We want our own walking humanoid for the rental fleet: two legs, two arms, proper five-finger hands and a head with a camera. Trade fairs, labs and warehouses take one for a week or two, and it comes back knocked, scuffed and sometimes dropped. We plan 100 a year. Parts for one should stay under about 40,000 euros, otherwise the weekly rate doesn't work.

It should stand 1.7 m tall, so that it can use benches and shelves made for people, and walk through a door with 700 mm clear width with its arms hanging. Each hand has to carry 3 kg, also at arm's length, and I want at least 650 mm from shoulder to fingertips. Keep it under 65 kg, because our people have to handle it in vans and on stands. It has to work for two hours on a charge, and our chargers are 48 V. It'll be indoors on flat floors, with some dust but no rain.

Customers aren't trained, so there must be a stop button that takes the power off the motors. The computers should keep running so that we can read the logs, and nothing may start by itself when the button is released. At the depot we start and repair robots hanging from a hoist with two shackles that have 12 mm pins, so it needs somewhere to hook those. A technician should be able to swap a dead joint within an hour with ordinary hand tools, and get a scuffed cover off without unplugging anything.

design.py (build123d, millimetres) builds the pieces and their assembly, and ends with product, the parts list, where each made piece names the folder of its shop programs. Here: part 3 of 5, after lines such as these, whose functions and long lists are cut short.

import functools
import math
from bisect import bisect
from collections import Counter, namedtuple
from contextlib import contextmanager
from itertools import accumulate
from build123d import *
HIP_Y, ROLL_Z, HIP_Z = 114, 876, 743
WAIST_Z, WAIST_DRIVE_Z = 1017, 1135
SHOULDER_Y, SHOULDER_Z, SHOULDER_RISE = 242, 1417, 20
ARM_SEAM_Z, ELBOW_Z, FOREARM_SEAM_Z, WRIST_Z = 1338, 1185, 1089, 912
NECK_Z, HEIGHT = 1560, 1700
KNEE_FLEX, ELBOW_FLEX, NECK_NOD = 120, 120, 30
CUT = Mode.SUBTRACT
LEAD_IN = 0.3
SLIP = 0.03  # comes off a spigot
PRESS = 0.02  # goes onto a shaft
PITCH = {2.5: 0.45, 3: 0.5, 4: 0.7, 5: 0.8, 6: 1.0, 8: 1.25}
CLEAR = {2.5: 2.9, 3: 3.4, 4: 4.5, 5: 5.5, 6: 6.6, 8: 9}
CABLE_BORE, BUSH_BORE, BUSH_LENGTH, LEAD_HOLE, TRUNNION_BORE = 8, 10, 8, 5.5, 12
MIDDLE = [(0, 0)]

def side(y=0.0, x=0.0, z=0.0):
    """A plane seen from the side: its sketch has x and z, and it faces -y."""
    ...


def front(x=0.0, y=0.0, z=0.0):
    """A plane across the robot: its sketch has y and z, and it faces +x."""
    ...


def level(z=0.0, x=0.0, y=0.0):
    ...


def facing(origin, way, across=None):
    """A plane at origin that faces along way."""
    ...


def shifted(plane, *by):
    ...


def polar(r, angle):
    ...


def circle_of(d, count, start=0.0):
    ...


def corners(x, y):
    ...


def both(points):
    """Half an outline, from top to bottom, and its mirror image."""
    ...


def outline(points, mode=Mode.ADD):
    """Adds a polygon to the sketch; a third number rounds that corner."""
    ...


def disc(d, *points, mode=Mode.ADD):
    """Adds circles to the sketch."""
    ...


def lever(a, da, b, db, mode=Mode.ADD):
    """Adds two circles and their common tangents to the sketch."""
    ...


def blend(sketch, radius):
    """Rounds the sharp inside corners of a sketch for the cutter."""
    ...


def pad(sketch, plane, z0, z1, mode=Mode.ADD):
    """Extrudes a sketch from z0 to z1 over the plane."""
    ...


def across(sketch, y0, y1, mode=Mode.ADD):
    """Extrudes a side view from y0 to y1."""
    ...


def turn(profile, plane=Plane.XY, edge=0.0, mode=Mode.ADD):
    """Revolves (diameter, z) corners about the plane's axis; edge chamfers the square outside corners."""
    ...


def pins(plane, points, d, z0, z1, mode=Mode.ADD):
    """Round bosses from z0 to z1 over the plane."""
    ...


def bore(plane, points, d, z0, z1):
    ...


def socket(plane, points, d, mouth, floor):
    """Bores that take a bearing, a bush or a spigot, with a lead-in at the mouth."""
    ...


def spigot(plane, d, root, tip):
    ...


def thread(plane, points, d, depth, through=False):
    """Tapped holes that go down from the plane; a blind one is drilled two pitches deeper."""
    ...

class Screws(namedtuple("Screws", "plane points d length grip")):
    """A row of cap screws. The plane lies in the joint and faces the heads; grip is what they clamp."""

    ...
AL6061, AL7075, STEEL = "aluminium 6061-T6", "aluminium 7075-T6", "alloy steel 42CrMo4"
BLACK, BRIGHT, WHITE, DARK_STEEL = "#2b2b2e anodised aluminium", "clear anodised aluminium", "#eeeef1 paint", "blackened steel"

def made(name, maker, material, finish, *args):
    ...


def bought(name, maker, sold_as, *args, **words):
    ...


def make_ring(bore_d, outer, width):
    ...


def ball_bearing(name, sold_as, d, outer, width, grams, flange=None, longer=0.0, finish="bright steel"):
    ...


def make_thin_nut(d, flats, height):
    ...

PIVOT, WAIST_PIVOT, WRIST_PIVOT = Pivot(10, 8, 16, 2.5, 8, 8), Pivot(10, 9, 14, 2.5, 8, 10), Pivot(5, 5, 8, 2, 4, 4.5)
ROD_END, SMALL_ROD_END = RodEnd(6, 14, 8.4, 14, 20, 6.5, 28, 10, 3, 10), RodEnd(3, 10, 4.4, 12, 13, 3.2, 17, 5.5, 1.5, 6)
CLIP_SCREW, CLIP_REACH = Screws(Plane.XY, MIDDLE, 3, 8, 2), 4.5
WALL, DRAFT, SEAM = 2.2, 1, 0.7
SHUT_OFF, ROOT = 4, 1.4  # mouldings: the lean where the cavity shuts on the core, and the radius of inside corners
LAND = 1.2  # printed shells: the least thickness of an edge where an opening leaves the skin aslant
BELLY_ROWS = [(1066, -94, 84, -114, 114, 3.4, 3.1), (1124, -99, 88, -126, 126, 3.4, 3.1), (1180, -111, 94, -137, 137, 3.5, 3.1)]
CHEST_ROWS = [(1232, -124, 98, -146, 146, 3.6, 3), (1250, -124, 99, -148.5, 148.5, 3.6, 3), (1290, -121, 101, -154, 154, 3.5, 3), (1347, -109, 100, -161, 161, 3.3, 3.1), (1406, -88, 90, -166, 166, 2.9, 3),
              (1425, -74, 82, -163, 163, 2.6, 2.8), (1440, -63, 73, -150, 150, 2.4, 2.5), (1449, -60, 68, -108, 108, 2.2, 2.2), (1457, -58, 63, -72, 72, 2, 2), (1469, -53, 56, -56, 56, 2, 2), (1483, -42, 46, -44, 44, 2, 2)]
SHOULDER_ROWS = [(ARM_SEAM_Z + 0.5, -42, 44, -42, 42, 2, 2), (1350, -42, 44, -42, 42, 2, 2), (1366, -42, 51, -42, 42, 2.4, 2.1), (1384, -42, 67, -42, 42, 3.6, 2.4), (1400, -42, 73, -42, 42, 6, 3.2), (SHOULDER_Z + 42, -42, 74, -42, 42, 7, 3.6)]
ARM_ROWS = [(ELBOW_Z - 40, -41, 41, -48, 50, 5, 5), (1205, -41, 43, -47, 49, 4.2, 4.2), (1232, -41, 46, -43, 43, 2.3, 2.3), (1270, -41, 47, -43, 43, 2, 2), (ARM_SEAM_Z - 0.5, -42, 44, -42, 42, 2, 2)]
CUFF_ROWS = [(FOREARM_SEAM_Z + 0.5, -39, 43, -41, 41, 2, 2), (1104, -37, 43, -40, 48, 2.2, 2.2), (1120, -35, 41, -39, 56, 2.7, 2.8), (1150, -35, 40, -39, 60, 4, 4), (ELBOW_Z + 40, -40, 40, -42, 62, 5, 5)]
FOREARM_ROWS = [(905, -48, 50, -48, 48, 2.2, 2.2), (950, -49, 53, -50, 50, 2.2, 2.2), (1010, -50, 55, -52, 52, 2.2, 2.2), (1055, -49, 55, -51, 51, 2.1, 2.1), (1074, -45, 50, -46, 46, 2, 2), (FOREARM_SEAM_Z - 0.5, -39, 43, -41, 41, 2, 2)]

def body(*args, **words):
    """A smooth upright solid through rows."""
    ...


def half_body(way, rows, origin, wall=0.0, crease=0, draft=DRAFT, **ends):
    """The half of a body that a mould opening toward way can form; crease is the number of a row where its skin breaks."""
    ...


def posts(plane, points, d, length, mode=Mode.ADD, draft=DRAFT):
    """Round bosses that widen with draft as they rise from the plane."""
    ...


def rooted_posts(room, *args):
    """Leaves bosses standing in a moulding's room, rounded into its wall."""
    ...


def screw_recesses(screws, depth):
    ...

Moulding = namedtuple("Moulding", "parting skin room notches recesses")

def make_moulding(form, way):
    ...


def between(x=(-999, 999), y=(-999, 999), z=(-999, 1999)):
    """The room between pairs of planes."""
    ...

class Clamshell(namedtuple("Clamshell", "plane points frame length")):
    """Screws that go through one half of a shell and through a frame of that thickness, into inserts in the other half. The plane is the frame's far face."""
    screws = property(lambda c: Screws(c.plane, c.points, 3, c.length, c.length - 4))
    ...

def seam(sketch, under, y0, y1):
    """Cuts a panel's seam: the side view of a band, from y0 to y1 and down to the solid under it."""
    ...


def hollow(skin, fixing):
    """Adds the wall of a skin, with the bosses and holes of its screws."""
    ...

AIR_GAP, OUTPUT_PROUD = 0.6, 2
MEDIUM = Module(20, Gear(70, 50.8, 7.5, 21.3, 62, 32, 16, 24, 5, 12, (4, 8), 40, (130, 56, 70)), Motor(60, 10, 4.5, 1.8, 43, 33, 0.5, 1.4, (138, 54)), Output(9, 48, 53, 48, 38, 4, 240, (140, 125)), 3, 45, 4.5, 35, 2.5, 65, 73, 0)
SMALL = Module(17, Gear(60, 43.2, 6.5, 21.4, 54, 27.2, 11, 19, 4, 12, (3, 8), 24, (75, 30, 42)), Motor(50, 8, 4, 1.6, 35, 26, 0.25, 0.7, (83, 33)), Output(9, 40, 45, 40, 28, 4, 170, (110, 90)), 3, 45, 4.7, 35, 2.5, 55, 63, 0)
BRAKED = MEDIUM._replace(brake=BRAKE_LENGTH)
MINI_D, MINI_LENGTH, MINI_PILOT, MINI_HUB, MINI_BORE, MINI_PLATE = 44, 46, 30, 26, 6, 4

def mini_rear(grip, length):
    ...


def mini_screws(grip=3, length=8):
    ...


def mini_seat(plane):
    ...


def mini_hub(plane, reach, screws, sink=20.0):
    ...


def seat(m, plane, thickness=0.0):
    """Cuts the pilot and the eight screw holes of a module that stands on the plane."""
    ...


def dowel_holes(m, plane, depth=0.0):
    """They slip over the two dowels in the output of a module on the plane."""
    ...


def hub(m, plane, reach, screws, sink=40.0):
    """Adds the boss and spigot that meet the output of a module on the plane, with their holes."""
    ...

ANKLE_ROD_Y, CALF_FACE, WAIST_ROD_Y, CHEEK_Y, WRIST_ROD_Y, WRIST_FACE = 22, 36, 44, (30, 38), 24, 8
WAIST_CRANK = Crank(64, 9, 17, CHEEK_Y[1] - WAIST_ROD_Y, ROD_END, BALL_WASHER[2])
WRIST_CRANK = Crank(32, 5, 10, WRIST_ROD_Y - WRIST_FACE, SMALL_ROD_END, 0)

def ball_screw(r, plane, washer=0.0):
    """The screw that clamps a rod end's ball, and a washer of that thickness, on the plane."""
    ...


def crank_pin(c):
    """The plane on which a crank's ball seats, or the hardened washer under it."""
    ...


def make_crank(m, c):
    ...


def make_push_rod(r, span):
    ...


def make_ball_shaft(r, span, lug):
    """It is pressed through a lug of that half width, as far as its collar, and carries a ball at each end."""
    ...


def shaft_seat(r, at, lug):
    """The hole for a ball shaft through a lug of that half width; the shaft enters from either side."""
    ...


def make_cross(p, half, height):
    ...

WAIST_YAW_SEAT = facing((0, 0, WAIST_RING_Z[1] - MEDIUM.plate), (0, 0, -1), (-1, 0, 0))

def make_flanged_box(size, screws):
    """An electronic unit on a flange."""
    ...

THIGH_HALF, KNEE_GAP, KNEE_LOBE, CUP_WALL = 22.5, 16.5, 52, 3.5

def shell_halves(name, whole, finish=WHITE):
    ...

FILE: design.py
# ---------------------------------------------------------------- waist; its origin is where the roll and pitch axes cross
TURNTABLE_SEAT = shifted(WAIST_YAW_SEAT, 0, 0, ROLL_Z - WAIST_Z)
TURNTABLE_D, TURNTABLE_Z, TURNTABLE_PILOT, WAIST_BASE_TOP, TURNTABLE_SCREWS = 84, (-54, -50), 3, -38, MEDIUM.hub_screws(25, 19)
GIMBAL_X, GIMBAL_Y, GIMBAL_Z = 42, 29, (-27, 44)
WAIST_BEARING, WAIST_FLANGE, WAIST_BEARING_END = 26, (28, 2), 9  # F6000; its flange ends that far from the gimbal block
TURNTABLE_DOWEL = 14  # more than the module's own: these go through the turntable into the base
WAIST_BEARING_SEAT = WAIST_BEARING - PRESS  # N7
POST_X, POST_HALF, POST_TOP, WAIST_LUG = (GIMBAL_X + 1, 50), 20, 46, 12
BALL_BRACKET_SCREWS = Screws(facing((-POST_X[1], 0, 4), (-1, 0, 0)), corners(13, 34), 5, 10, 3)
ROLL_PIVOTS = [facing((way * GIMBAL_X, 0, 0), (way, 0, 0)) for way in (1, -1)]
PITCH_PIVOT = facing((0, GIMBAL_Y, 0), (0, 1, 0))
WAIST_LIFT, FLOOR_Z = WAIST_DRIVE_Z - WAIST_Z, (163, 171)
WAIST_SEAT = facing((0, CHEEK_Y[1], WAIST_LIFT), (0, 1, 0))
FLOOR_SCREWS = Screws(level(FLOOR_Z[0], 0, sum(CHEEK_Y) / 2), [(x, 0) for x in (-31, -19, 19, 31)], 4, 12, 3.5)


def make_turntable():
    """In the yaw module's coordinates."""
    pilot, (near, far) = MEDIUM.gear.bore - SLIP, (TURNTABLE_SEAT.origin.Z - z for z in TURNTABLE_Z)
    with BuildPart() as table:
        turn([(BUSH_BORE, 0), (pilot, 0), (pilot, -OUTPUT_PROUD), (MEDIUM.output.hub, -OUTPUT_PROUD), (MEDIUM.output.hub, near), (TURNTABLE_D, near), (TURNTABLE_D, far), (pilot, far), (pilot, far - TURNTABLE_PILOT), (BUSH_BORE, far - TURNTABLE_PILOT)], edge=LEAD_IN)
        TURNTABLE_SCREWS.clear()
        dowel_holes(MEDIUM, Plane.XY, -far)
    return table.part


def make_waist_base():
    with BuildPart() as base:
        with BuildSketch(level(TURNTABLE_Z[1])) as plan:
            disc(60)
            Rectangle(2 * POST_X[1], 2 * POST_HALF)
            blend(plan, 8.5)
        extrude(amount=WAIST_BASE_TOP - TURNTABLE_Z[1])
        for way, top, r in ((-1, POST_TOP, 3), (1, POST_HALF, 14)):
            with BuildSketch(front(way * POST_X[0])):
                outline(both([(POST_HALF, top, r), (POST_HALF, WAIST_BASE_TOP)]))
            extrude(amount=way * (POST_X[1] - POST_X[0]))
        for way in (1, -1):
            bore(front(), MIDDLE, WAIST_FLANGE[0] + 2, way * POST_X[1], way * (floor := GIMBAL_X + WAIST_BEARING_END - WAIST_FLANGE[1]))
            socket(front(), MIDDLE, WAIST_BEARING_SEAT, way * floor, 0)
        socket(Plane.XY, MIDDLE, MEDIUM.gear.bore, TURNTABLE_Z[1], WAIST_BASE_TOP)
        TURNTABLE_SCREWS.on(TURNTABLE_SEAT).clear(8)
        dowel_holes(MEDIUM, TURNTABLE_SEAT, MEDIUM.pin + TURNTABLE_DOWEL + 0.5)
        BALL_BRACKET_SCREWS.tap(POST_X[1] - POST_X[0])
    return base.part


def make_gimbal_block():
    with BuildPart() as block:
        with BuildSketch(level(GIMBAL_Z[0])):
            RectangleRounded(2 * GIMBAL_X, 2 * GIMBAL_Y, 3)
            RectangleRounded(50, 27, 8.5, mode=CUT)  # the harness rises here
        extrude(amount=GIMBAL_Z[1] - GIMBAL_Z[0])
        with BuildSketch(level(GIMBAL_Z[1])):
            RectangleRounded(2 * GIMBAL_X - 8, 2 * GIMBAL_Y - 8, 8.5)
        extrude(amount=14 - GIMBAL_Z[1], mode=CUT)
        for plane in (*ROLL_PIVOTS, PITCH_PIVOT, side(-GIMBAL_Y)):
            thread(plane, MIDDLE, WAIST_PIVOT.thread, WAIST_PIVOT.reach + 2)
    return block.part


def make_ball_bracket():
    x0, x1, ball = -POST_X[1], -POST_X[1] - 6, -WAIST_CRANK.arm
    with BuildPart() as bracket:
        with BuildSketch(front(x1)):
            outline(both([(POST_HALF, POST_TOP, 3), (POST_HALF, WAIST_BASE_TOP, 3)]))
        extrude(amount=x0 - x1)
        with BuildSketch(mode=Mode.PRIVATE) as lug:
            outline([(x0, 10), (ball - 10, 10, 8), (ball - 10, -7, 6), (x1, -21, 6.5), (x1, -25), (x0, -25)])
        across(lug, -WAIST_LUG, WAIST_LUG)
        shaft_seat(ROD_END, (ball, 0), WAIST_LUG)
        bore(front(x0), [(-7, 24), (7, 24)], 3.4, 0, x1 - x0)
        bore(front(x0), MIDDLE, WAIST_BEARING + 4, 0, -4)
        BALL_BRACKET_SCREWS.clear(4)
    return bracket.part


def make_waist_cheek():
    y0, y1 = CHEEK_Y
    with BuildPart() as cheek:
        with BuildSketch(mode=Mode.PRIVATE) as profile:
            outline(both([(38, FLOOR_Z[0]), (38, WAIST_LIFT - 26, 30), (24, 46, 30), (24, -24, 8)]))
        across(profile, y0, y1)
        seat(MEDIUM, WAIST_SEAT, y1 - y0)
        floor = GIMBAL_Y + WAIST_BEARING_END - WAIST_FLANGE[1]
        socket(side(), MIDDLE, WAIST_BEARING_SEAT, -floor, -y0)
        bore(side(), MIDDLE, WAIST_FLANGE[0] + 2, -floor, -y1)
        bore(side(), circle_of(37, 6, 30), 2.4, -y0, -y1)
        bore(side(), [(x, 59) for x in (-18, 0, 18)], 3.4, -y0, -y1)
        FLOOR_SCREWS.tap()
    return cheek.part


made("Turntable", make_turntable, AL7075, BRIGHT)
made("Waist base", make_waist_base, AL7075, BLACK)
made("Gimbal block", make_gimbal_block, AL7075, BLACK)
made("Ball bracket", make_ball_bracket, AL7075, BLACK)
made("Waist ball shaft", make_ball_shaft, STEEL, DARK_STEEL, ROD_END, 2 * WAIST_ROD_Y, WAIST_LUG)
made("Waist cheek", make_waist_cheek, AL7075, BLACK)
made("Waist crank", make_crank, AL7075, BLACK, MEDIUM, WAIST_CRANK)
made("Waist rod", make_push_rod, AL7075, "#55555a anodised aluminium", ROD_END, WAIST_LIFT)
ball_bearing("Waist bearing", "flanged ball bearing F6000-2RS, 10 x 26 x 8, extended inner ring", WAIST_PIVOT.d, WAIST_BEARING, 8, 21, flange=WAIST_FLANGE, longer=1, finish="black rubber")

# ---------------------------------------------------------------- torso, about the waist's origin
TORSO_X, TORSO_HALF, DECK_Z = (46, 51), 100, (401, 409)
SHOULDER = Vector(0, SHOULDER_Y, SHOULDER_Z - WAIST_Z)
SHOULDER_AXIS = Vector(0, *polar(1, SHOULDER_RISE))
SHOULDER_FACE, MOUNT_D, MOUNT_PLATE, MOUNT_FLANGE = 82, 80, 8, (33, 47)
PITCH_SEAT = facing(SHOULDER - SHOULDER_AXIS * SHOULDER_FACE, -SHOULDER_AXIS)
LEFT_PITCH_SEAT = facing(PITCH_SEAT.origin - (0, 2 * PITCH_SEAT.origin.Y, 0), (0, SHOULDER_AXIS.Y, -SHOULDER_AXIS.Z))
MOUNT_SCREWS = [Screws(facing((way * TORSO_X[0], 0, sum(MOUNT_FLANGE) / 2), (way, 0, 0)), [(-31, 0), (31, 0)], 5, 14, 5) for way in (-1, 1)]
FLOOR_EDGE_SCREWS = [Screws(facing((way * TORSO_X[0], 0, sum(FLOOR_Z) / 2), (way, 0, 0)), [(y, 0) for y in (-92, -52, 52, 92)], 4, 12, 5) for way in (-1, 1)]
DECK_EDGE_SCREWS = [Screws(facing((way * TORSO_X[0], 0, sum(DECK_Z) / 2), (way, 0, 0)), [(y, 0) for y in (-85, -30, 30, 85)], 4, 12, 5) for way in (-1, 1)]
NECK_YAW_SEAT, NECK_YAW_SCREWS = facing((0, 0, DECK_Z[1] + MINI_LENGTH), (0, 0, -1)), mini_rear(DECK_Z[1] - DECK_Z[0], 14)
Hat = namedtuple("Hat", "span depth width foot")  # a strip bent into a hat: its outside sizes, and how far each foot stands out
HAT_T, HAT_BEND = 2, 2
BATTERY, BATTERY_PROUD, BATTERY_PLACE = (150, 115, 110), 19.5, front(TORSO_X[1], 0, FLOOR_Z[1] + 57.5)
STRAP = Hat(BATTERY[0] + 9, BATTERY_PROUD + HAT_T, 40, 16)  # it draws the battery onto the bumpers
BUMPER, BUMPERS = (16, 7.5), corners(55, 34)
RAIL_T, RAIL_LENGTH, RAIL_FOOT, RAIL_HEIGHT, RAIL_BEND = 1.5, 86, 20, 40, 1.5
RAIL_PLACE, RAIL_SCREWS = level(FLOOR_Z[1], 0, BATTERY[0] / 2 + 0.5), Screws(Plane.XY, [(-25, 12), (25, 12)], 4, 8, RAIL_T)
POWER_BOARD, POWER_LIFT, POWER_PLACE = (120, 92, 1.6), 6, facing((-TORSO_X[1], 0, 220), (-1, 0, 0), (0, -1, 0))
POWER_SCREWS = Screws(Plane.XY, [*corners(56, 42), (0, 42), (0, -42)], 3, 12, POWER_LIFT + POWER_BOARD[2])
RADIO_STOP, RADIO_PLACE = (70, 34, 18), level(POWER_BOARD[2], 0, -5)  # its receiver, on the power board, with the screws' heads behind the board
RADIO_SCREWS = Screws(facing((0, 0, 0), (0, 0, -1)), [(-28, 0), (28, 0)], 3, 6, POWER_BOARD[2])
CONTACTOR, CONTACTOR_PLACES, CONTACTOR_SCREWS = (38, 48), [front(-TORSO_X[0], y, 312) for y in (-31, 31)], Screws(Plane.XY, [(-24, 0), (24, 0)], 4, 8, 3.5)
RESISTOR, RESISTOR_PLACE, RESISTOR_SCREWS = (14, 50, 16), facing((-TORSO_X[1], 82, 235), (-1, 0, 0), (0, -1, 0)), Screws(Plane.XY, [(10.7, 19.85), (-10.7, -19.85)], 3, 6, 2)
VISION_COMPUTER, VISION_PLACE, VISION_SCREWS = (100, 80, 32), facing((-TORSO_X[1], 0, 318), (-1, 0, 0), (0, -1, 0)), Screws(Plane.XY, corners(55, 30), 3, 8, 3)
MOTION_COMPUTER, MOTION_PLACE, MOTION_SCREWS = (76, 64, 24), front(TORSO_X[1], 0, 335), Screws(Plane.XY, corners(43, 25), 3, 8, 3)
FAN, FAN_PLACES, FAN_SCREWS = (40, 10), [front(TORSO_X[1], y, 335) for y in (-76, 76)], Screws(Plane.XY, [(16, 16), (-16, -16)], 3, 14, 10)
STANDOFFS, STANDOFF_STUD, STANDOFF_THREAD = {45: [(-88, 186), (88, 186)], 30: [(-24, 380), (24, 380)]}, 6, 8
BOSS_CORE = {45: 12, 30: STANDOFF_STUD + 1}
CHEST_FRONT_SCREWS = Screws(front(-TORSO_X[1]), STANDOFFS[45] + STANDOFFS[30], 3, 10, TORSO_X[1] - TORSO_X[0])
CHEST_BACK_SCREWS = Screws(front(TORSO_X[1]), [(-74, 153), (74, 153), (-90, 268), (90, 268), (-62, 382), (62, 382)], 3, 8, 3.5)
# The buttons and the socket stand on the frame, so that the back shell comes off without leads; on the back
PANEL_HAT, PANEL_PLACE, PANEL_D = Hat(120, 29, 36, 17), front(TORSO_X[1], 0, 122), 22
PANEL, PANEL_LEG = PANEL_PLACE.offset(PANEL_HAT.depth), (57, 82)
PANEL_PARTS = {"Stop button": (40, 0), "Charge socket": (0, 0), "Power button": (-40, 0)}
EARS, EAR_D, EAR_HOLE, SHACKLE_ROOM = [(-70, 418), (70, 418)], 28, 14, 28  # for the hoist on which the robot is started
HUB_CLIP = facing((-41, -7, FLOOR_Z[0]), (0, 0, -1), (0, -1, 0))
HEM_Z, ARCH_Z, COLLAR_Z, COLLAR_FALL = BELLY_ROWS[0][0] - WAIST_Z, 107, 459, {-1: 0.12, 1: 0.03}
ARMHOLE, NECK_HOLE = 91, 75  # the one over its rim, the other inside it


def make_torso_floor():
    z0, z1 = FLOOR_Z
    with BuildPart() as floor:
        with BuildSketch(level(z0)):
            Rectangle(2 * TORSO_X[0], 2 * TORSO_HALF)
            RectangleRounded(72, 46, 8, mode=CUT)
            with Locations((0, -61), (0, 61)):
                RectangleRounded(64, 32, 8, mode=CUT)
        extrude(amount=z1 - z0)
        for turned in (Plane.XY, Plane.XY.rotated((0, 0, 180))):
            FLOOR_SCREWS.on(turned).clear(5)
            RAIL_SCREWS.on(RAIL_PLACE).on(turned).tap(z1 - z0)
        for row in FLOOR_EDGE_SCREWS:
            row.tap()
        CLIP_SCREW.on(HUB_CLIP).tap(z1 - z0)
    return floor.part


def make_torso_deck():
    z0, z1 = DECK_Z
    with BuildPart() as deck:
        with BuildSketch(level(z0)):
            Rectangle(2 * TORSO_X[0], 2 * TORSO_HALF)
            disc(14, mode=CUT)
            with Locations((0, -60), (0, 60)):
                RectangleRounded(64, 60, 8, mode=CUT)
        extrude(amount=z1 - z0)
        NECK_YAW_SCREWS.on(NECK_YAW_SEAT).clear()
        bore(front(TORSO_X[0]), EARS, SHACKLE_ROOM, 1, -15)  # pockets for the eyes of the hoist's shackles
        for row in DECK_EDGE_SCREWS:
            row.tap()
    return deck.part


def torso_wall(k):
    """Adds the front (0) or the rear (1) wall of the frame, with the holes that the two have in common."""
    way = 2 * k - 1
    with BuildSketch(mode=Mode.PRIVATE) as wall:
        outline(both([(TORSO_HALF + 6, DECK_Z[1], 6), (126, 390, 10), (149, 326, 8), (TORSO_HALF, 280, 20), (TORSO_HALF, FLOOR_Z[0], 3)]))
    pad(wall, front(), way * TORSO_X[0], way * TORSO_X[1])
    for row in (FLOOR_EDGE_SCREWS[k], DECK_EDGE_SCREWS[k], MOUNT_SCREWS[k].on(PITCH_SEAT), MOUNT_SCREWS[k].on(LEFT_PITCH_SEAT)):
        row.clear()


def make_torso_front_plate():
    x0, x1 = TORSO_X
    with BuildPart() as plate:
        torso_wall(0)
        with BuildSketch(front(-x1)):
            with Locations((0, 220)):
                RectangleRounded(76, 70, 8)
            with Locations((0, 348)):
                RectangleRounded(76, 24, 8)
            with Locations((-86, 335), (86, 335)):
                RectangleRounded(36, 80, 8)
            with Locations((-80, 235)):
                RectangleRounded(16, 60, 7)
        extrude(amount=x1 - x0, mode=CUT)
        for row in (POWER_SCREWS.on(POWER_PLACE), VISION_SCREWS.on(VISION_PLACE), RESISTOR_SCREWS.on(RESISTOR_PLACE), *(CONTACTOR_SCREWS.on(place) for place in CONTACTOR_PLACES)):
            row.tap(x1 - x0)
        CHEST_FRONT_SCREWS.clear()
    return plate.part


def make_torso_rear_plate():
    (x0, x1), (y0, y1), low = TORSO_X, PANEL_LEG, PANEL.origin.Z - PANEL_HAT.width / 2
    with BuildPart() as plate:
        torso_wall(1)
        with BuildSketch(front(x0)):
            for y, z in EARS:
                lever((y, z), EAR_D, (y, DECK_Z[0]), EAR_D + 10)
            disc(EAR_HOLE, *EARS, mode=CUT)
            for hand in (1, -1):
                outline([(hand * y0, FLOOR_Z[0]), (hand * y0, low, 3), (hand * y1, low, 3), (hand * y1, FLOOR_Z[0])])
        extrude(amount=x1 - x0)
        DECK_EDGE_SCREWS[1].clear()
        with BuildSketch(BATTERY_PLACE):
            RectangleRounded(BATTERY[0] + 1, BATTERY[1] + 1, 6)
        with BuildSketch(MOTION_PLACE):
            RectangleRounded(68, 56, 8)
        extrude(amount=x0 - x1, mode=CUT)
        bore(front(x1), CHEST_FRONT_SCREWS.points, 10, 0, x0 - x1)  # the driver reaches the front shell's screws through these
        for place in FAN_PLACES:
            bore(place, MIDDLE, FAN[0] - 3, 0, x0 - x1)
            FAN_SCREWS.on(place).tap(x1 - x0)
        for row in (hat_screws(STRAP).on(BATTERY_PLACE), hat_screws(PANEL_HAT).on(PANEL_PLACE), MOTION_SCREWS.on(MOTION_PLACE), CHEST_BACK_SCREWS):
            row.tap(x1 - x0)
    return plate.part


def make_shoulder_mount():
    """In the pitch module's coordinates."""
    with BuildPart() as mount:
        pins(Plane.XY, MIDDLE, MOUNT_D, -MOUNT_PLATE, MOUNT_FLANGE[0])
        with BuildSketch(level(MOUNT_FLANGE[0])):
            RectangleRounded(2 * TORSO_X[0], 84, 4)
        extrude(amount=MOUNT_FLANGE[1] - MOUNT_FLANGE[0])
        bore(Plane.XY, MIDDLE, BRAKED.od + 1, 0, MOUNT_FLANGE[1])
        seat(BRAKED, Plane.XY, MOUNT_PLATE)
        for row in MOUNT_SCREWS:
            row.tap()
    return mount.part


def make_battery_rail():
    with BuildPart() as rail:
        with BuildSketch(front(-RAIL_LENGTH / 2)):
            outline([(0, 0, RAIL_BEND + RAIL_T), (RAIL_FOOT, 0), (RAIL_FOOT, RAIL_T), (RAIL_T, RAIL_T, RAIL_BEND), (RAIL_T, RAIL_HEIGHT), (0, RAIL_HEIGHT)])
        extrude(amount=RAIL_LENGTH)
        RAIL_SCREWS.clear()
    return rail.part


def hat_screws(h):
    return Screws(Plane.XY, corners(h.span / 2 + h.foot - 7, h.width / 2 - 8), 4, 8, HAT_T)


def make_hat(h, holes=()):
    """Its feet stand on z = 0; holes: where the panel's parts sit in its top."""
    x, outer = h.span / 2, HAT_BEND + HAT_T
    top = both([(x + h.foot, HAT_T), (x, HAT_T, HAT_BEND), (x, h.depth, outer)])
    under = both([(x + h.foot, 0), (x - HAT_T, 0, outer), (x - HAT_T, h.depth - HAT_T, HAT_BEND)])
    with BuildPart() as hat:
        with BuildSketch(mode=Mode.PRIVATE) as profile:
            outline(top + under[::-1])
        across(profile, -h.width / 2, h.width / 2)
        hat_screws(h).clear()
        if holes:
            bore(level(h.depth), holes, PANEL_D + 0.4, 0, -HAT_T)
    return hat.part


def make_battery():
    with BuildPart() as pack:
        with BuildSketch(level(BATTERY_PROUD)):
            RectangleRounded(*BATTERY[:2], 7)
        extrude(amount=-BATTERY[2])
        add(between((-40, 40), (27, 47), (6, BATTERY_PROUD)), mode=CUT)  # grip
        add(between((-BATTERY[0] / 2, 8 - BATTERY[0] / 2), (-44, -27), (5, 14)), mode=CUT)  # the main socket stays outside the frame
    return pack.part


def make_bumper():
    d, height = BUMPER
    with BuildPart() as bumper:
        turn([(0, 0), (d, 0), (d - 3, height), (0, height)])
    return bumper.part


def make_contactor():
    d, height = CONTACTOR
    with BuildPart() as contactor:
        with BuildSketch():
            lever(CONTACTOR_SCREWS.points[0], 11, CONTACTOR_SCREWS.points[1], 11)
        extrude(amount=CONTACTOR_SCREWS.grip)
        pins(Plane.XY, MIDDLE, d, 0, height)
        pins(Plane.XY, [(-9, 0), (9, 0)], 9, height, height + 4)  # terminals
        CONTACTOR_SCREWS.clear()
    return contactor.part


def make_power_board():
    with BuildPart() as board:
        with BuildSketch():
            Rectangle(*POWER_BOARD[:2])
            disc(3.2, *POWER_SCREWS.points, mode=CUT)
        extrude(amount=POWER_BOARD[2])
        RADIO_SCREWS.on(RADIO_PLACE).clear()
    return board.part


def make_radio_receiver():
    with BuildPart() as receiver:
        with BuildSketch():
            RectangleRounded(*RADIO_STOP[:2], 3)
        extrude(amount=RADIO_STOP[2])
        RADIO_SCREWS.tap()
    return receiver.part


def make_fan():
    size, depth = FAN
    with BuildPart() as fan:  # its rotor is drawn fast to its frame
        with BuildSketch():
            RectangleRounded(size, size, 3)
            disc(size - 3, mode=CUT)
            disc(18)
            for angle in (0, 60, 120):
                Rectangle(size - 2, 3, rotation=angle)
        extrude(amount=depth)
        bore(Plane.XY, corners(*FAN_SCREWS.points[0]), CLEAR[3], 0, depth)
    return fan.part


def make_stop_body():
    with BuildPart() as switch:
        turn([(0, -38), (20, -38), (20, -14), (PANEL_D, -14), (PANEL_D, 0), (30, 0), (30, 5), (12, 5), (12, 0), (15, 0), (15, -7), (0, -7)])
    return switch.part


def make_stop_knob():
    with BuildPart() as knob:
        turn([(0, -3), (14.8, -3), (14.8, -0.05), (11.8, -0.05), (11.8, 9), (38, 9), (38, 14), (28, 18), (0, 19)])
    return knob.part


def make_panel_part(well, depth):
    """It sits in a panel hole; well and depth are those of the hollow in its face."""
    with BuildPart() as part:
        turn([(0, -26), (18, -26), (18, -14), (PANEL_D, -14), (PANEL_D, 0), (25, 0), (25, 1), (23, 2), (well, 2), (well, 2 - depth), (0, 2 - depth)])
    return part.part


def make_standoff(length):
    with BuildPart() as standoff:
        with BuildSketch():
            RegularPolygon(5.5 / 2, 6, major_radius=False)
        extrude(amount=length)
        pins(Plane.XY, MIDDLE, 3, 0, -STANDOFF_STUD)
        bore(level(length), MIDDLE, 3, 0, -STANDOFF_THREAD)
    return standoff.part

def chest_skin(way, wall=0.0):
    boss = [(0, -20), (ARMHOLE - 2 * wall, -20), (ARMHOLE - 2 * wall, -7)] if wall else [(0, -9), (ARMHOLE, -7)]
    with BuildPart() as skin:
        add(half_body(Vector(way, 0, 0), BELLY_ROWS + CHEST_ROWS, (0, WAIST_Z), wall, crease=len(BELLY_ROWS)))
        for plane in (PITCH_SEAT, LEFT_PITCH_SEAT):
            turn([*boss, (104 - 2 * wall, 8), (126 - 2 * wall, 30), (100 - 2 * wall, 52 - wall), (0, 52 - wall)], plane)
        with BuildSketch(mode=Mode.PRIVATE) as collar:
            outline([(-10 * way, COLLAR_Z + 10 * COLLAR_FALL[way] - wall), (70 * way, COLLAR_Z - 70 * COLLAR_FALL[way] - wall), (70 * way, COLLAR_Z + 20), (-10 * way, COLLAR_Z + 20)])
        across(collar, -70, 70, CUT)
        if wall:
            fillet(skin.edges(Select.NEW).filter_by(GeomType.BSPLINE), ROOT)
    return skin.part


@functools.cache
def chest_form(way):
    """The front (-1) or the back (1) half of the chest's shell."""
    with BuildPart() as room:
        add(chest_skin(way, WALL))
        if way < 0:
            for length, points in STANDOFFS.items():
                rooted_posts(room, tip := facing((-TORSO_X[1] - length, 0, 0), (-1, 0, 0), (0, -1, 0)), points, 8, 20)
                for point in points:  # the insert's seat, and a core beyond it
                    turn([(0, 0), (4, 0), (4, 5), (3.4, BOSS_CORE[length]), (0, BOSS_CORE[length])], tip.shift_origin(tip.from_local_coords(point)))
        else:
            rooted_posts(room, CHEST_BACK_SCREWS.plane, CHEST_BACK_SCREWS.points, 10, 60)
            for place in FAN_PLACES:  # vents
                with BuildSketch(place.offset(25)):
                    with GridLocations(1, 8, 1, 6):
                        SlotOverall(44.5, 4.5)
                extrude(amount=30, taper=DRAFT)
    with BuildPart() as notches:
        pins(level(COLLAR_Z), MIDDLE, NECK_HOLE, -15, 50)
        for plane in (PITCH_SEAT, LEFT_PITCH_SEAT):
            pins(plane, MIDDLE, ARMHOLE - 2 * WALL, 0, -100)
        if way < 0:
            with BuildSketch(front(3)):
                outline(both([(54, HEM_Z + 9, 15), (90, ARCH_Z - 17, 90), (115, ARCH_Z, 15), (150, ARCH_Z), (150, HEM_Z - 20)]))
            extrude(amount=-110, taper=SHUT_OFF)
        else:
            with BuildSketch(mode=Mode.PRIVATE) as arch:
                outline([(-3, ARCH_Z), (30, ARCH_Z - 2.5, 10), (80, HEM_Z + 3, 3), (92, HEM_Z + 2), (92, HEM_Z - 50), (-3, HEM_Z - 50)])
            across(arch, -250, 250)
    with BuildPart() as recesses:
        add(screw_recesses(CHEST_BACK_SCREWS, 60))
        for piece, point in PANEL_PARTS.items():
            posts(PANEL, [point], 41 if piece == "Stop button" else 27, 15, draft=SHUT_OFF)
        with BuildSketch(front(TORSO_X[0] - 16)):  # room for the hoist's shackles
            with Locations(*((y, z + 16) for y, z in EARS)):
                RectangleRounded(EAR_D + 10, 50, 8)
        extrude(amount=70, taper=-SHUT_OFF)
    return Moulding(facing((way * 0.3, 0, 0), (way, 0, 0)), chest_skin(way), room.part, notches.part, recesses.part if way > 0 else None)


made("Torso floor", make_torso_floor, AL6061, BLACK)
made("Torso deck", make_torso_deck, AL6061, BLACK)
made("Torso front plate", make_torso_front_plate, AL6061, BLACK)
made("Torso rear plate", make_torso_rear_plate, AL6061, BLACK)
made("Shoulder mount", make_shoulder_mount, AL6061, BLACK)
made("Battery rail", make_battery_rail, "aluminium 5052-H32", "aluminium")
made("Battery strap", make_hat, "aluminium 5052-H32", "aluminium", STRAP)
made("Button panel", make_hat, "aluminium 5052-H32", BLACK, PANEL_HAT, tuple(PANEL_PARTS.values()))
made("Power board", make_power_board, "FR4", "green")
made("Chest front shell", make_moulding, "PC-ABS V0", WHITE, chest_form, -1)
made("Chest back shell", make_moulding, "PC-ABS V0", WHITE, chest_form, 1)
for length in STANDOFFS:
    bought(f"Standoff M3x{length}", make_standoff, f"hexagon standoff M3 x {length}, male and female", length, material="aluminium", finish="aluminium",
           threads=[{"male": True, "d": 3, "pitch": PITCH[3], "from": [0, 0, 0], "to": [0, 0, -STANDOFF_STUD]}, {"male": False, "d": 3, "pitch": PITCH[3], "from": [0, 0, length], "to": [0, 0, length - STANDOFF_THREAD]}])
bought("Battery", make_battery, "lithium ion battery pack 48 V 15 Ah, 13S3P of 21700 cells, 60 A peak, with BMS protection, balancing, thermistor, switch and charge inputs and keyed XT60 plug", material="cells in an ABS case", finish="#30343a plastic", grams=3800)
bought("Bumper", make_bumper, "self-adhesive rubber bumper {} x {}".format(*BUMPER), material="rubber EPDM", finish="black rubber")
bought("Contactor", make_contactor, "sealed DC contactor 100 A, 48 V coil 4 W with suppressor, auxiliary contact", material="PBT", finish="black plastic", grams=180)
bought("Braking resistor", make_flanged_box, "aluminium-housed resistor 3.3 ohm 50 W", RESISTOR, RESISTOR_SCREWS, material="aluminium", finish="#c9a23a anodised aluminium", grams=32)
bought("Vision computer", make_flanged_box, "embedded computer, 100 TOPS, 36 to 60 V in, 25 W, with heat sink", VISION_COMPUTER, VISION_SCREWS, material="aluminium", finish=BLACK, grams=330)
bought("Motion computer", make_flanged_box, "embedded real-time computer, six CAN channels, digital and analogue I/O, 36 to 60 V in, 12 W, with heat sink", MOTION_COMPUTER, MOTION_SCREWS, material="aluminium", finish=BLACK, grams=170)
bought("Fan", make_fan, "fan 40 x 40 x 10, 48 V 1.5 W", material="PBT", finish="black plastic", grams=16)
bought("Radio stop receiver", make_radio_receiver, "radio emergency stop, latching hand-held transmitter and plug-in receiver with two safety contacts, 36 to 60 V", material="electronics in an ABS case", finish="black plastic", grams=40, threads=RADIO_SCREWS.threads)
bought("Power board spacer", make_ring, "aluminium spacer 6 x 3.2 x 6", 3.2, 6, POWER_LIFT, material="aluminium", finish="aluminium", grams=0.4)
STOP_BUTTON = "emergency stop button 22 mm, latching, two break contacts, 60 V 3 A"
PANEL_THREAD = [{"male": True, "d": PANEL_D, "pitch": 1, "from": [0, 0, 0], "to": [0, 0, -14]}]
bought("Power button", make_panel_part, "piezo switch 22 mm, latching, 60 V 1 A", 16, 0.5, material="aluminium", finish=BRIGHT, grams=18, threads=PANEL_THREAD)
bought("Charge socket", make_panel_part, "charge socket 22 mm, keyed, finger-safe, 60 V 10 A", 15, 12, material="PA6", finish="black plastic", grams=14, threads=PANEL_THREAD)
bought("Stop button", make_stop_body, STOP_BUTTON, material="PA6", finish="yellow plastic", grams=30, threads=PANEL_THREAD)
bought("Stop button knob", make_stop_knob, STOP_BUTTON, material="PA6", finish="red plastic", grams=8)
bought("Panel nut", make_thin_nut, "panel nut M22 x 1", PANEL_D, 26, 4, material="PA6", finish="black plastic", grams=2, threads=[{"male": False, "d": PANEL_D, "pitch": 1, "from": [0, 0, 0], "to": [0, 0, 4]}])

# ---------------------------------------------------------------- shoulder; its origin is where the three axes cross
ROLL_FACE, BRACKET_X, BRACKET_HALF, BRACKET_EYE, BRACKET_Y = -25, (-41, -32), 20, 60, (-73, -65)
BRACKET_PLACE = Plane.XY.rotated((SHOULDER_RISE, 0, 0))  # the bracket's y runs along the pitch axis
BRACKET_PITCH_HUB, BRACKET_PITCH_SCREWS = side(-SHOULDER_FACE), MEDIUM.hub_screws(16, 10)
ARM_ROLL_SEAT, BRACKET_ROLL_HUB, BRACKET_ROLL_SCREWS = facing((ROLL_FACE, 0, 0), (1, 0, 0), (0, 0, 1)), front(ROLL_FACE), MEDIUM.hub_screws(16, 10)
CAP_FRONT, CAP_D = -47, 81
ARM_YAW_SEAT, YOKE_FOOT, YOKE_SCREWS = facing((0, 0, -85), (0, 0, -1)), (-78, -66), SMALL.hub_screws(25, 17)
YOKE_SADDLE, SADDLE_DEPTH, SADDLE_ROOT = (34, -20), 6, -60  # it cups the roll module, so that the screws at the sides share the arm's moment
SHOULDER_FIXING = Clamshell(side(18), [(-25, -72), (23.5, -72)], 36, 45)


def make_shoulder_bracket():
    (x0, x1), (y0, y1) = BRACKET_X, BRACKET_Y
    with BuildPart() as bracket:
        with BuildSketch(mode=Mode.PRIVATE) as foot:
            outline([(x0, -BRACKET_HALF), (0, -BRACKET_HALF), (0, BRACKET_HALF), (x0, BRACKET_HALF)])
            disc(52)
            blend(foot, 8.5)
        across(foot, y0, y1)
        with BuildSketch(front(x0)) as arm:
            outline([(y0, -BRACKET_HALF), (0, -BRACKET_HALF), (0, BRACKET_HALF), (y0, BRACKET_HALF)])
            disc(BRACKET_EYE)
            blend(arm, 8.5)
        extrude(amount=x1 - x0)
        turn([(BRACKET_EYE - 2, 0), (BRACKET_EYE + 20, 0), (BRACKET_EYE + 20, -2), (BRACKET_EYE - 2, -2)], front(x1), mode=CUT)  # the cap snaps behind this edge
        hub(BRAKED, BRACKET_PITCH_HUB, SHOULDER_FACE + y0, BRACKET_PITCH_SCREWS, 8)
        hub(BRAKED, BRACKET_ROLL_HUB, ROLL_FACE - x1, BRACKET_ROLL_SCREWS, 8)
        with BuildSketch(front(x0)):  # harness
            lever((0, 0), 6.5, (y1 + 10, 0), 6.5)
        extrude(amount=x1 - x0, mode=CUT)
    return bracket.part


def make_shoulder_cap():
    """It stands on the bracket's inner face, with the bracket's arm toward -x."""
    top, plate, eye = BRACKET_X[1] - CAP_FRONT, BRACKET_X[1] - BRACKET_X[0], BRACKET_EYE + 0.4
    with BuildPart() as cap:
        pins(Plane.XY, MIDDLE, CAP_D, 0, top)
        fillet(cap.edges().sort_by(Axis.Z)[-1], 9)
        turn([(eye + 3, 0), (CAP_D - 2 * WALL, 0), (CAP_D - 2 * WALL, top - 8), (eye + 6, top - WALL - 0.8), (eye + 3, top - WALL - 0.8)], mode=CUT)
        turn([(0, 0), (eye, 0), (eye - 1.4, 1.2), (eye - 1.4, 1.9), (eye, 1.9), (eye, plate), (eye - 4, plate), (eye - 4, top - 1.5), (0, top - 1.5)], mode=CUT)
        add(between((-CAP_D, 0), (-BRACKET_HALF - 3.5, BRACKET_HALF + 3.5), (0, plate + 0.3)), mode=CUT)
    return cap.part


def make_shoulder_yoke():
    x0, half, (z0, z1) = ROLL_FACE - BRAKED.plate, SHOULDER_FIXING.frame / 2, YOKE_FOOT
    with BuildPart() as yoke:
        with BuildSketch(front(x0)):
            outline(both([(BRAKED.od / 2, 0), YOKE_SADDLE, (half, SADDLE_ROOT, 10), (half, z0)]))
            disc(BRAKED.od)
        extrude(amount=BRAKED.plate + SADDLE_DEPTH)
        add(between((ROLL_FACE, 0), z=(YOKE_SADDLE[1], BRAKED.od)), mode=CUT)
        bore(ARM_ROLL_SEAT, MIDDLE, BRAKED.od + 1, 0, SADDLE_DEPTH)
        with BuildSketch(level(z0)) as foot:
            outline([(x0, -half), (29, -half), (29, half), (x0, half)])
            disc(44)
            blend(foot, 8.5)
        extrude(amount=z1 - z0)
        seat(BRAKED, ARM_ROLL_SEAT)
        hub(SMALL, ARM_YAW_SEAT, z0 - ARM_YAW_SEAT.origin.Z, YOKE_SCREWS, 0)
        socket(Plane.XY, MIDDLE, BUSH_BORE, z1, z1 - BUSH_LENGTH - 1)
        bore(SHOULDER_FIXING.plane, SHOULDER_FIXING.points, CLEAR[3], 0, SHOULDER_FIXING.frame)
    return yoke.part


@functools.cache
def shoulder_shell():
    with BuildPart() as shell:
        hollow(lambda wall: body(SHOULDER_ROWS, (0, SHOULDER_Z), wall, end=(42, "x")), SHOULDER_FIXING)
        with BuildSketch(front(BRACKET_X[1] + 0.5)):  # the bracket swings here
            outline([(0, 0), (-16, -38), (-60, -62), (-60, 60), (60, 60), (60, -18)])
            disc(CAP_D + 1.5)
        extrude(amount=-30, mode=CUT)
    return shell.part


made("Shoulder bracket", make_shoulder_bracket, AL7075, BLACK)
made("Shoulder cap", make_shoulder_cap, "PA12", WHITE)
made("Shoulder yoke", make_shoulder_yoke, AL7075, BRIGHT)
shell_halves("shoulder", shoulder_shell)

# ---------------------------------------------------------------- upper arm; its origin is the elbow axis
ELBOW_DROP = SHOULDER_Z - ELBOW_Z
TUBE_D, TUBE_BORE, SPIGOT_Z = 69, 64, (52, 66)
TUBE_SEAT = shifted(ARM_YAW_SEAT, 0, 0, ELBOW_DROP)
TUBE_SCREWS = [Screws(facing((*polar(TUBE_BORE / 2, a), sum(SPIGOT_Z) / 2), (*polar(1, a), 0)), MIDDLE, 4, 10, (TUBE_D - TUBE_BORE) / 2) for a in (0, 90, 180, 270)]
ELBOW_SEAT, ELBOW_CUP, ELBOW_SIDE = facing((0, 37, 0), (0, -1, 0), (0, 0, -1)), SMALL.od + 1 + 2 * CUP_WALL, 43
ARM_FIXING = Clamshell(side(29), [(-16, 41), (16, 41)], 34, 45)
ELBOW_BRACKET_Y, ELBOW_FOOT, ELBOW_SCREWS = (ELBOW_SIDE + 1, 51), (-74, -62), SMALL.hub_screws(14, 8)
TWIST_Z, TWIST_SCREWS = 172, mini_screws(20, 25)
TWIST_HUB = facing((0, 0, WRIST_Z + TWIST_Z - ELBOW_Z), (0, 0, -1))
CUFF_TOP, CUFF_TILT, CUFF_FIXING = -43.5, 10, Clamshell(side(17), [(-21, -82), (21, -82)], 34, 45)


def make_arm_tube():
    """In the yaw module's coordinates."""
    m, end = SMALL, TUBE_SEAT.origin.Z - SPIGOT_Z[0]
    with BuildPart() as tube:
        turn([(m.output.pilot, -m.plate), (TUBE_D, -m.plate), (TUBE_D, end), (TUBE_BORE, end), (TUBE_BORE, 0), (m.output.pilot, 0)], edge=LEAD_IN)
        seat(m, Plane.XY)
        for way in (front(0, 0, end - 7), side(0, 0, end - 7)):
            bore(way, MIDDLE, CLEAR[4], -TUBE_D, TUBE_D)
    return tube.part


def make_elbow_housing():
    y1, (z0, z1) = ARM_FIXING.plane.origin.Y, SPIGOT_Z
    with BuildPart() as housing:
        pins(side(), MIDDLE, ELBOW_CUP, ARM_FIXING.frame - y1, -ELBOW_SIDE)
        with BuildSketch(mode=Mode.PRIVATE) as neck:
            outline(both([(22, z0 - 4), (22, 0)]))
            disc(ELBOW_CUP)
            blend(neck, 5.5)
        across(neck, y1 - ARM_FIXING.frame, y1)
        pins(Plane.XY, MIDDLE, TUBE_D, z0 - 4, z0)
        spigot(Plane.XY, TUBE_BORE - 3 * SLIP, z0, z1)
        bore(Plane.XY, MIDDLE, 48, z0 - 1, z1)
        bore(Plane.XY, [(0, -14)], 16, z0 - 4, z1)
        bore(ELBOW_SEAT, MIDDLE, SMALL.od + 1, 0, 60)
        seat(SMALL, ELBOW_SEAT)
        for row in TUBE_SCREWS:
            row.tap(12)
        bore(ARM_FIXING.plane, ARM_FIXING.points, CLEAR[3], 0, ARM_FIXING.frame)
    return housing.part


@functools.cache
def arm_shell():
    flat = ELBOW_SIDE - 0.2
    skin = lambda wall: body(ARM_ROWS, (0, ELBOW_Z), wall, start=(40, "y"))
    with BuildPart() as shell:
        hollow(lambda wall: skin(wall) - between(y=(flat - LAND, 70)) if wall else skin(0), ARM_FIXING)
        with BuildSketch(mode=Mode.PRIVATE) as sweep_:  # the cuff's side cover swings here
            outline([(42, 0), (42, -60), (-70, -60), (-70, 88), polar(42, 180 - ELBOW_FLEX)])
            disc(84)
        across(sweep_, flat, 70, CUT)
        bore(side(), MIDDLE, ELBOW_CUP + 1, -30, -70)
    return shell.part


def make_elbow_bracket():
    (y0, y1), (z0, z1), half = ELBOW_BRACKET_Y, ELBOW_FOOT, CUFF_FIXING.frame / 2
    with BuildPart() as bracket:
        with BuildSketch(front(-30)):
            outline([(y1, 30), (y0, 30), (y0, z1, 10), (-half, z1), (-half, z0), (y1 - 12, z0), (y1, z1)])
        extrude(amount=60)
        with BuildSketch(mode=Mode.PRIVATE) as profile:
            outline(both([(16, 0), (16, z0)]))
            disc(46)
            blend(profile, 10)
        across(profile, -half, y1, Mode.INTERSECT)
        add(between((-26, 26), (-half, half), (z0 - 12, z0)))
        hub(SMALL, ELBOW_SEAT, y0 - ELBOW_SEAT.origin.Y, ELBOW_SCREWS, 6)
        for top, y, width in ((0, y1 - 4, 4.8), (-36, y0, 6.5)):  # harness
            with BuildSketch(mode=Mode.PRIVATE) as way:
                lever((0, top), width, (0, -48), width)
            across(way, y1, y, CUT)
        mini_hub(TWIST_HUB, z0 - 12 - TWIST_HUB.origin.Z, TWIST_SCREWS)
        bore(CUFF_FIXING.plane, CUFF_FIXING.points, CLEAR[3], 0, CUFF_FIXING.frame)
    return bracket.part


def over_cuff(y, z):
    """The room over the cuff's rim, which rises toward the back."""
    return Rot(0, -CUFF_TILT, 0) * between(y=(-60, y), z=(z, 80))


def cuff_skin(wall=0.0):
    with BuildPart() as skin:
        add(body(CUFF_ROWS, (0, ELBOW_Z), wall, end=(40, "y")))
        add(over_cuff(ELBOW_SIDE - 0.5 - wall, CUFF_TOP - wall), mode=CUT)
        arm = body(ARM_ROWS[1:], (0, ELBOW_Z), -2 - wall, past=8) & between(y=(-60, ELBOW_SIDE + 0.2))
        add(Rot(0, -ELBOW_FLEX, 0) * arm, mode=CUT)
    return skin.part


@functools.cache
def cuff_shell():
    half, z0 = CUFF_FIXING.frame / 2 + 0.5, ELBOW_FOOT[0]
    with BuildPart() as shell:
        hollow(cuff_skin, CUFF_FIXING)
        add(between((-half + 1, half - 1), (-half, ELBOW_BRACKET_Y[0] + 1), (z0, CUFF_TOP + 5)), mode=CUT)
        add(over_cuff(ELBOW_SIDE + 0.5, CUFF_TOP + 0.1), mode=CUT)
        with BuildSketch(mode=Mode.PRIVATE) as cover:
            disc(62)
            disc(60, mode=CUT)
        seam(cover, body(CUFF_ROWS, (0, ELBOW_Z), SEAM, end=(40, "y")), ELBOW_BRACKET_Y[1], 70)
    return shell.part


made("Arm tube", make_arm_tube, AL6061, BRIGHT)
made("Elbow housing", make_elbow_housing, AL6061, BRIGHT)
made("Elbow bracket", make_elbow_bracket, AL7075, BRIGHT)
shell_halves("arm", arm_shell)
shell_halves("cuff", cuff_shell)

# ---------------------------------------------------------------- forearm and wrist; their origin is the wrist's centre
TWIST_SEAT, TWIST_FLANGE = facing((0, 0, TWIST_Z), (0, 0, -1)), 6
TWIST_REAR_SCREWS = mini_rear(TWIST_FLANGE, 12)
WRIST_DRIVE_Z, FOREARM_HALF, FOREARM_X, WRIST_CROSS = (93, 43), WRIST_FACE + MINI_PLATE, 27, 7
WRIST_SEATS = [facing((0, way * WRIST_FACE, z), (0, -way, 0), (-1, 0, 0)) for z, way in zip(WRIST_DRIVE_Z, (-1, 1))]
WRIST_CRANK_SCREWS = mini_screws(5, 10)
SLEEVE_SCREWS = Screws(front(FOREARM_X), [(0, 68), (0, 114)], 3, 10, 4)
HAND_Z, YOKE_BASE, YOKE_LUG = -21, 6, 9
HAND_SCREWS = Screws(level(HAND_Z), circle_of(32, 4, 45), 3, 8, 2.8)


def make_forearm_frame():
    top = TWIST_Z - MINI_LENGTH
    with BuildPart() as frame:
        with BuildSketch(mode=Mode.PRIVATE) as spine:
            outline(both([(FOREARM_X, top), (FOREARM_X, 30, 10), (WRIST_CROSS, 14, 5.5), (WRIST_CROSS, 0)]))
            disc(2 * WRIST_CROSS)
        across(spine, -FOREARM_HALF, FOREARM_HALF)
        with BuildSketch(level(top)):
            RectangleRounded(2 * FOREARM_X, MINI_D, 12)
        extrude(amount=-TWIST_FLANGE)
        for plane in WRIST_SEATS:
            bore(plane, MIDDLE, MINI_D + 1, 0, 30)
            mini_seat(plane)
        with BuildSketch(front(-30)):
            outline(both([(WRIST_CROSS + 1, 16, 3.2), (WRIST_CROSS + 1, -10)]))
        extrude(amount=60, mode=CUT)
        for hand in (1, -1):
            socket(side(), MIDDLE, WRIST_PIVOT.d + 2, hand * FOREARM_HALF, 0)
        TWIST_REAR_SCREWS.on(TWIST_SEAT).clear()
        with BuildSketch(level(top)):  # the harness comes out of the twist actuator's bore here
            lever((0, 0), 7, (0, -MINI_D), 7)
        extrude(amount=-12, mode=CUT)
        for turned in (0, 180):
            SLEEVE_SCREWS.on(Plane.XY.rotated((0, 0, turned))).tap()
    return frame.part


def make_forearm_sleeve():
    with BuildPart() as room:
        add(body(FOREARM_ROWS, (0, WRIST_Z), WALL))
        bore(SLEEVE_SCREWS.plane, SLEEVE_SCREWS.points, 10, 0, 40)
    with BuildPart() as sleeve:
        add(body(FOREARM_ROWS, (0, WRIST_Z)))
        add(room.part, mode=CUT)
        SLEEVE_SCREWS.clear(40)
        with BuildSketch(mode=Mode.PRIVATE) as hem:
            outline([(-60, 19), (-40, 19, 20), (-14, -8), (-60, -8)])
        across(hem, -60, 60, CUT)
    return sleeve.part


def make_wrist_crank():
    c = WRIST_CRANK
    with BuildPart() as crank:
        with BuildSketch(level(-c.outer)):
            lever((0, 0), MINI_HUB, (c.arm, 0), 8)
        extrude(amount=c.outer - c.inner)
        mini_hub(Plane.XY, c.inner, WRIST_CRANK_SCREWS)
        ball_screw(c.rod_end, crank_pin(c)).tap(c.outer - c.inner)
    return crank.part


def make_hand_yoke():
    gap, wide, base, ball = WRIST_CROSS + 1, WRIST_CROSS + WRIST_PIVOT.length, HAND_Z + YOKE_BASE, -WRIST_CRANK.arm
    with BuildPart() as yoke:
        pins(Plane.XY, MIDDLE, 44, HAND_Z, base)
        with BuildSketch(mode=Mode.PRIVATE) as posts:
            outline([(-21, base), (-21, 6), (-gap, 6), (-gap, base)])
            outline([(gap, base), (gap, 6), (wide, 6), (wide, base)])
        across(posts, -6, 6)
        with BuildSketch(mode=Mode.PRIVATE) as lug:
            outline([(-21, 6), (ball - 6, 6, 5), (ball - 6, -6, 5), (-21, -6)])
        across(lug, -YOKE_LUG, YOKE_LUG)
        bore(front(), MIDDLE, WRIST_PIVOT.d + 2, -wide, wide)
        bore(front(), MIDDLE, WRIST_PIVOT.head + 1, -wide, ball - 6)
        shaft_seat(SMALL_ROD_END, (ball, 0), YOKE_LUG)
        HAND_SCREWS.clear(4)
    return yoke.part


made("Forearm frame", make_forearm_frame, AL6061, BRIGHT)
made("Forearm sleeve", make_forearm_sleeve, "PA12", WHITE)
made("Wrist crank", make_wrist_crank, STEEL, DARK_STEEL)
made("Long wrist rod", make_push_rod, AL7075, BLACK, SMALL_ROD_END, WRIST_DRIVE_Z[0])
made("Short wrist rod", make_push_rod, AL7075, BLACK, SMALL_ROD_END, WRIST_DRIVE_Z[1])
made("Wrist cross", make_cross, STEEL, DARK_STEEL, WRIST_PIVOT, WRIST_CROSS, 10)
made("Hand yoke", make_hand_yoke, AL7075, BLACK)
made("Wrist ball shaft", make_ball_shaft, STEEL, DARK_STEEL, SMALL_ROD_END, 2 * WRIST_ROD_Y, YOKE_LUG)

# ---------------------------------------------------------------- hand, bought whole; the palm faces -y, and its drives and links aren't drawn
PALM_ROWS = [(-134, -38, 49, -12, 13, 5, 5), (-105, -38, 49, -15, 15, 5, 5), (-72, -35, 45, -17, 16, 4.5, 4.5), (-54, -28, 34, -18, 18, 3, 3), (-37, -24, 24, -23, 23, 2, 2)]
KNUCKLE_Z, FINGER_X, FINGER_PITCH, FINGER_FLEX, TONGUE, KNUCKLE_PIN = -143, -26, 21, 85, 7, 3
FINGER, FINGER_TIPS, THUMB, THUMB_TIP = (33, 18, 16), {"Finger tip": (37, 15, 10), "Little finger tip": (29, 15, 10)}, (62, 24, 21), (28, 19, 9)  # length, then thickness at each end
THUMB_ROOT, THUMB_SWING, THUMB_SPREAD, THUMB_BEND = (-33, -28, -66), 30, 45, 45


def knuckle(plane, d):
    """The forked end of a link: its pin runs along the plane's x, the link lies toward +z and the next one bends toward -y."""
    cross = Plane(plane.origin, plane.y_dir, plane.x_dir)
    with BuildSketch(mode=Mode.PRIVATE) as mitre:
        outline([(0, 0), (-d, d), (-d, -d), (d, -d), (d, 0)])
        disc(d + 0.1, mode=CUT)
    pad(mitre, cross, -d / 2 - 1, d / 2 + 1, CUT)
    bore(cross, MIDDLE, d + 3, -TONGUE / 2 - 0.1, TONGUE / 2 + 0.1)
    pins(cross, MIDDLE, KNUCKLE_PIN, -TONGUE / 2 - 0.1, TONGUE / 2 + 0.1)


def round_ended(plane, length, d0, d1):
    """Adds a taper that ends in a ball at the plane."""
    with BuildSketch(mode=Mode.PRIVATE) as half:
        with BuildLine():
            Polyline((d1 / 2, 0), (d0 / 2, length), (0, length), (0, -d1 / 2))
            RadiusArc((0, -d1 / 2), (d1 / 2, 0), -d1 / 2)
        make_face()
    revolve(Plane(plane.origin, plane.y_dir, plane.x_dir) * half.sketch_local, Axis(plane.origin, plane.z_dir))


def make_phalanx(size, root, forked):
    """It hangs from its pin, in a knuckle of diameter root."""
    length, d0, d1 = size
    with BuildPart() as link:
        round_ended(level(-length), length, d0, d1)
        with BuildSketch(mode=Mode.PRIVATE) as mitre:
            outline([(0, 0), (-root, -root - 1), (-root, 5), (root, 5), (root, 0)])
            disc(root + 0.6)
        pad(mitre, front(), -root, root, CUT)
        with BuildSketch(front(-TONGUE / 2)):
            lever((0, 0), root - 4, (0, -root / 2 - 2), 7)
            disc(KNUCKLE_PIN + 0.06, mode=CUT)
        extrude(amount=TONGUE)
        if forked:
            knuckle(level(-length), d1)
    return link.part


def thumb_stem(gap):
    return [(0, 12), (10 + gap, 12), (10 + gap, 17 - gap), (13 + gap, 17 - gap), (13 + gap, 20 + gap), (0, 20 + gap)]


def make_thumb_base():
    with BuildPart() as base:
        Sphere(THUMB[1] / 2)
        turn(thumb_stem(0))
        pins(Plane.XY, MIDDLE, 10, 8, 12)
        with BuildSketch(mode=Mode.PRIVATE) as slot:
            outline([(-15, 9), (15, 9), (15, -15), (-15, -15)])
        pad(slot, front(), -TONGUE / 2 - 0.1, TONGUE / 2 + 0.1, CUT)
        bore(front(), MIDDLE, THUMB[1] - 3.5, -TONGUE / 2 - 0.1, TONGUE / 2 + 0.1)
        pins(front(), MIDDLE, KNUCKLE_PIN, -TONGUE / 2 - 0.1, TONGUE / 2 + 0.1)
    return base.part


def make_palm():
    x, y, z = THUMB_ROOT
    with BuildPart() as palm:
        add(body(PALM_ROWS, (0, 0)))
        with BuildSketch(mode=Mode.PRIVATE) as lid:
            outline([(-50, -66), (60, -66), (60, -67), (-50, -67)])
        seam(lid, body(PALM_ROWS, (0, 0), SEAM), 2, 30)
        turn([(0, HAND_Z), (56, HAND_Z), (56, HAND_Z - 17), (0, HAND_Z - 17)], edge=1.5)
        for k in range(4):
            round_ended(place := level(KNUCKLE_Z, FINGER_X + k * FINGER_PITCH), 12, FINGER[1], FINGER[1])
            knuckle(place, FINGER[1])
        with BuildSketch(level(z + 13)):
            lever((x, y), 19, (-12, -4), 22)
        extrude(amount=10)
        turn(thumb_stem(0.1), level(z, x, y), mode=CUT)
        HAND_SCREWS.tap()
        bore(front(28, 0, HAND_Z - 9), MIDDLE, 8, 0, -5)  # socket
    return palm.part


for hand in ("Right", "Left"):
    sold_as = f"five-finger robot hand, {hand.lower()}, six servo actuators with lead screw drives and coupled finger links, 24 to 56 V, CAN, 10 N at each fingertip"
    words = {"material": "aluminium and PA6", "finish": "#4a4a4e plastic"}
    bought(f"{hand} palm", make_palm if hand == "Right" else lambda: mirror(make_palm(), Plane.XZ), sold_as, grams=410, threads=HAND_SCREWS.threads, **words)
    bought(f"{hand} finger", make_phalanx, sold_as, FINGER, FINGER[1], True, grams=14, **words)
    for name, size in FINGER_TIPS.items():
        bought(f"{hand} {name.lower()}", make_phalanx, sold_as, size, FINGER[2], False, grams=9, **words)
    bought(f"{hand} thumb base", make_thumb_base, sold_as, grams=14, **words)
    bought(f"{hand} thumb", make_phalanx, sold_as, THUMB, THUMB[1], True, grams=34, **words)
    bought(f"{hand} thumb tip", make_phalanx, sold_as, THUMB_TIP, THUMB[2], False, grams=9, **words)

# ---------------------------------------------------------------- neck and head; their origin is where the two axes cross
NECK_HUB, NECK_HUB_SCREWS = shifted(NECK_YAW_SEAT, 0, 0, WAIST_Z - NECK_Z), mini_screws(12, 16)
NOD_FACE, NECK_FOOT, NECK_D, NECK_BALL, NECK_FLAT, NECK_TOP = 20, (-82, -74), 72, 100, 38, 20
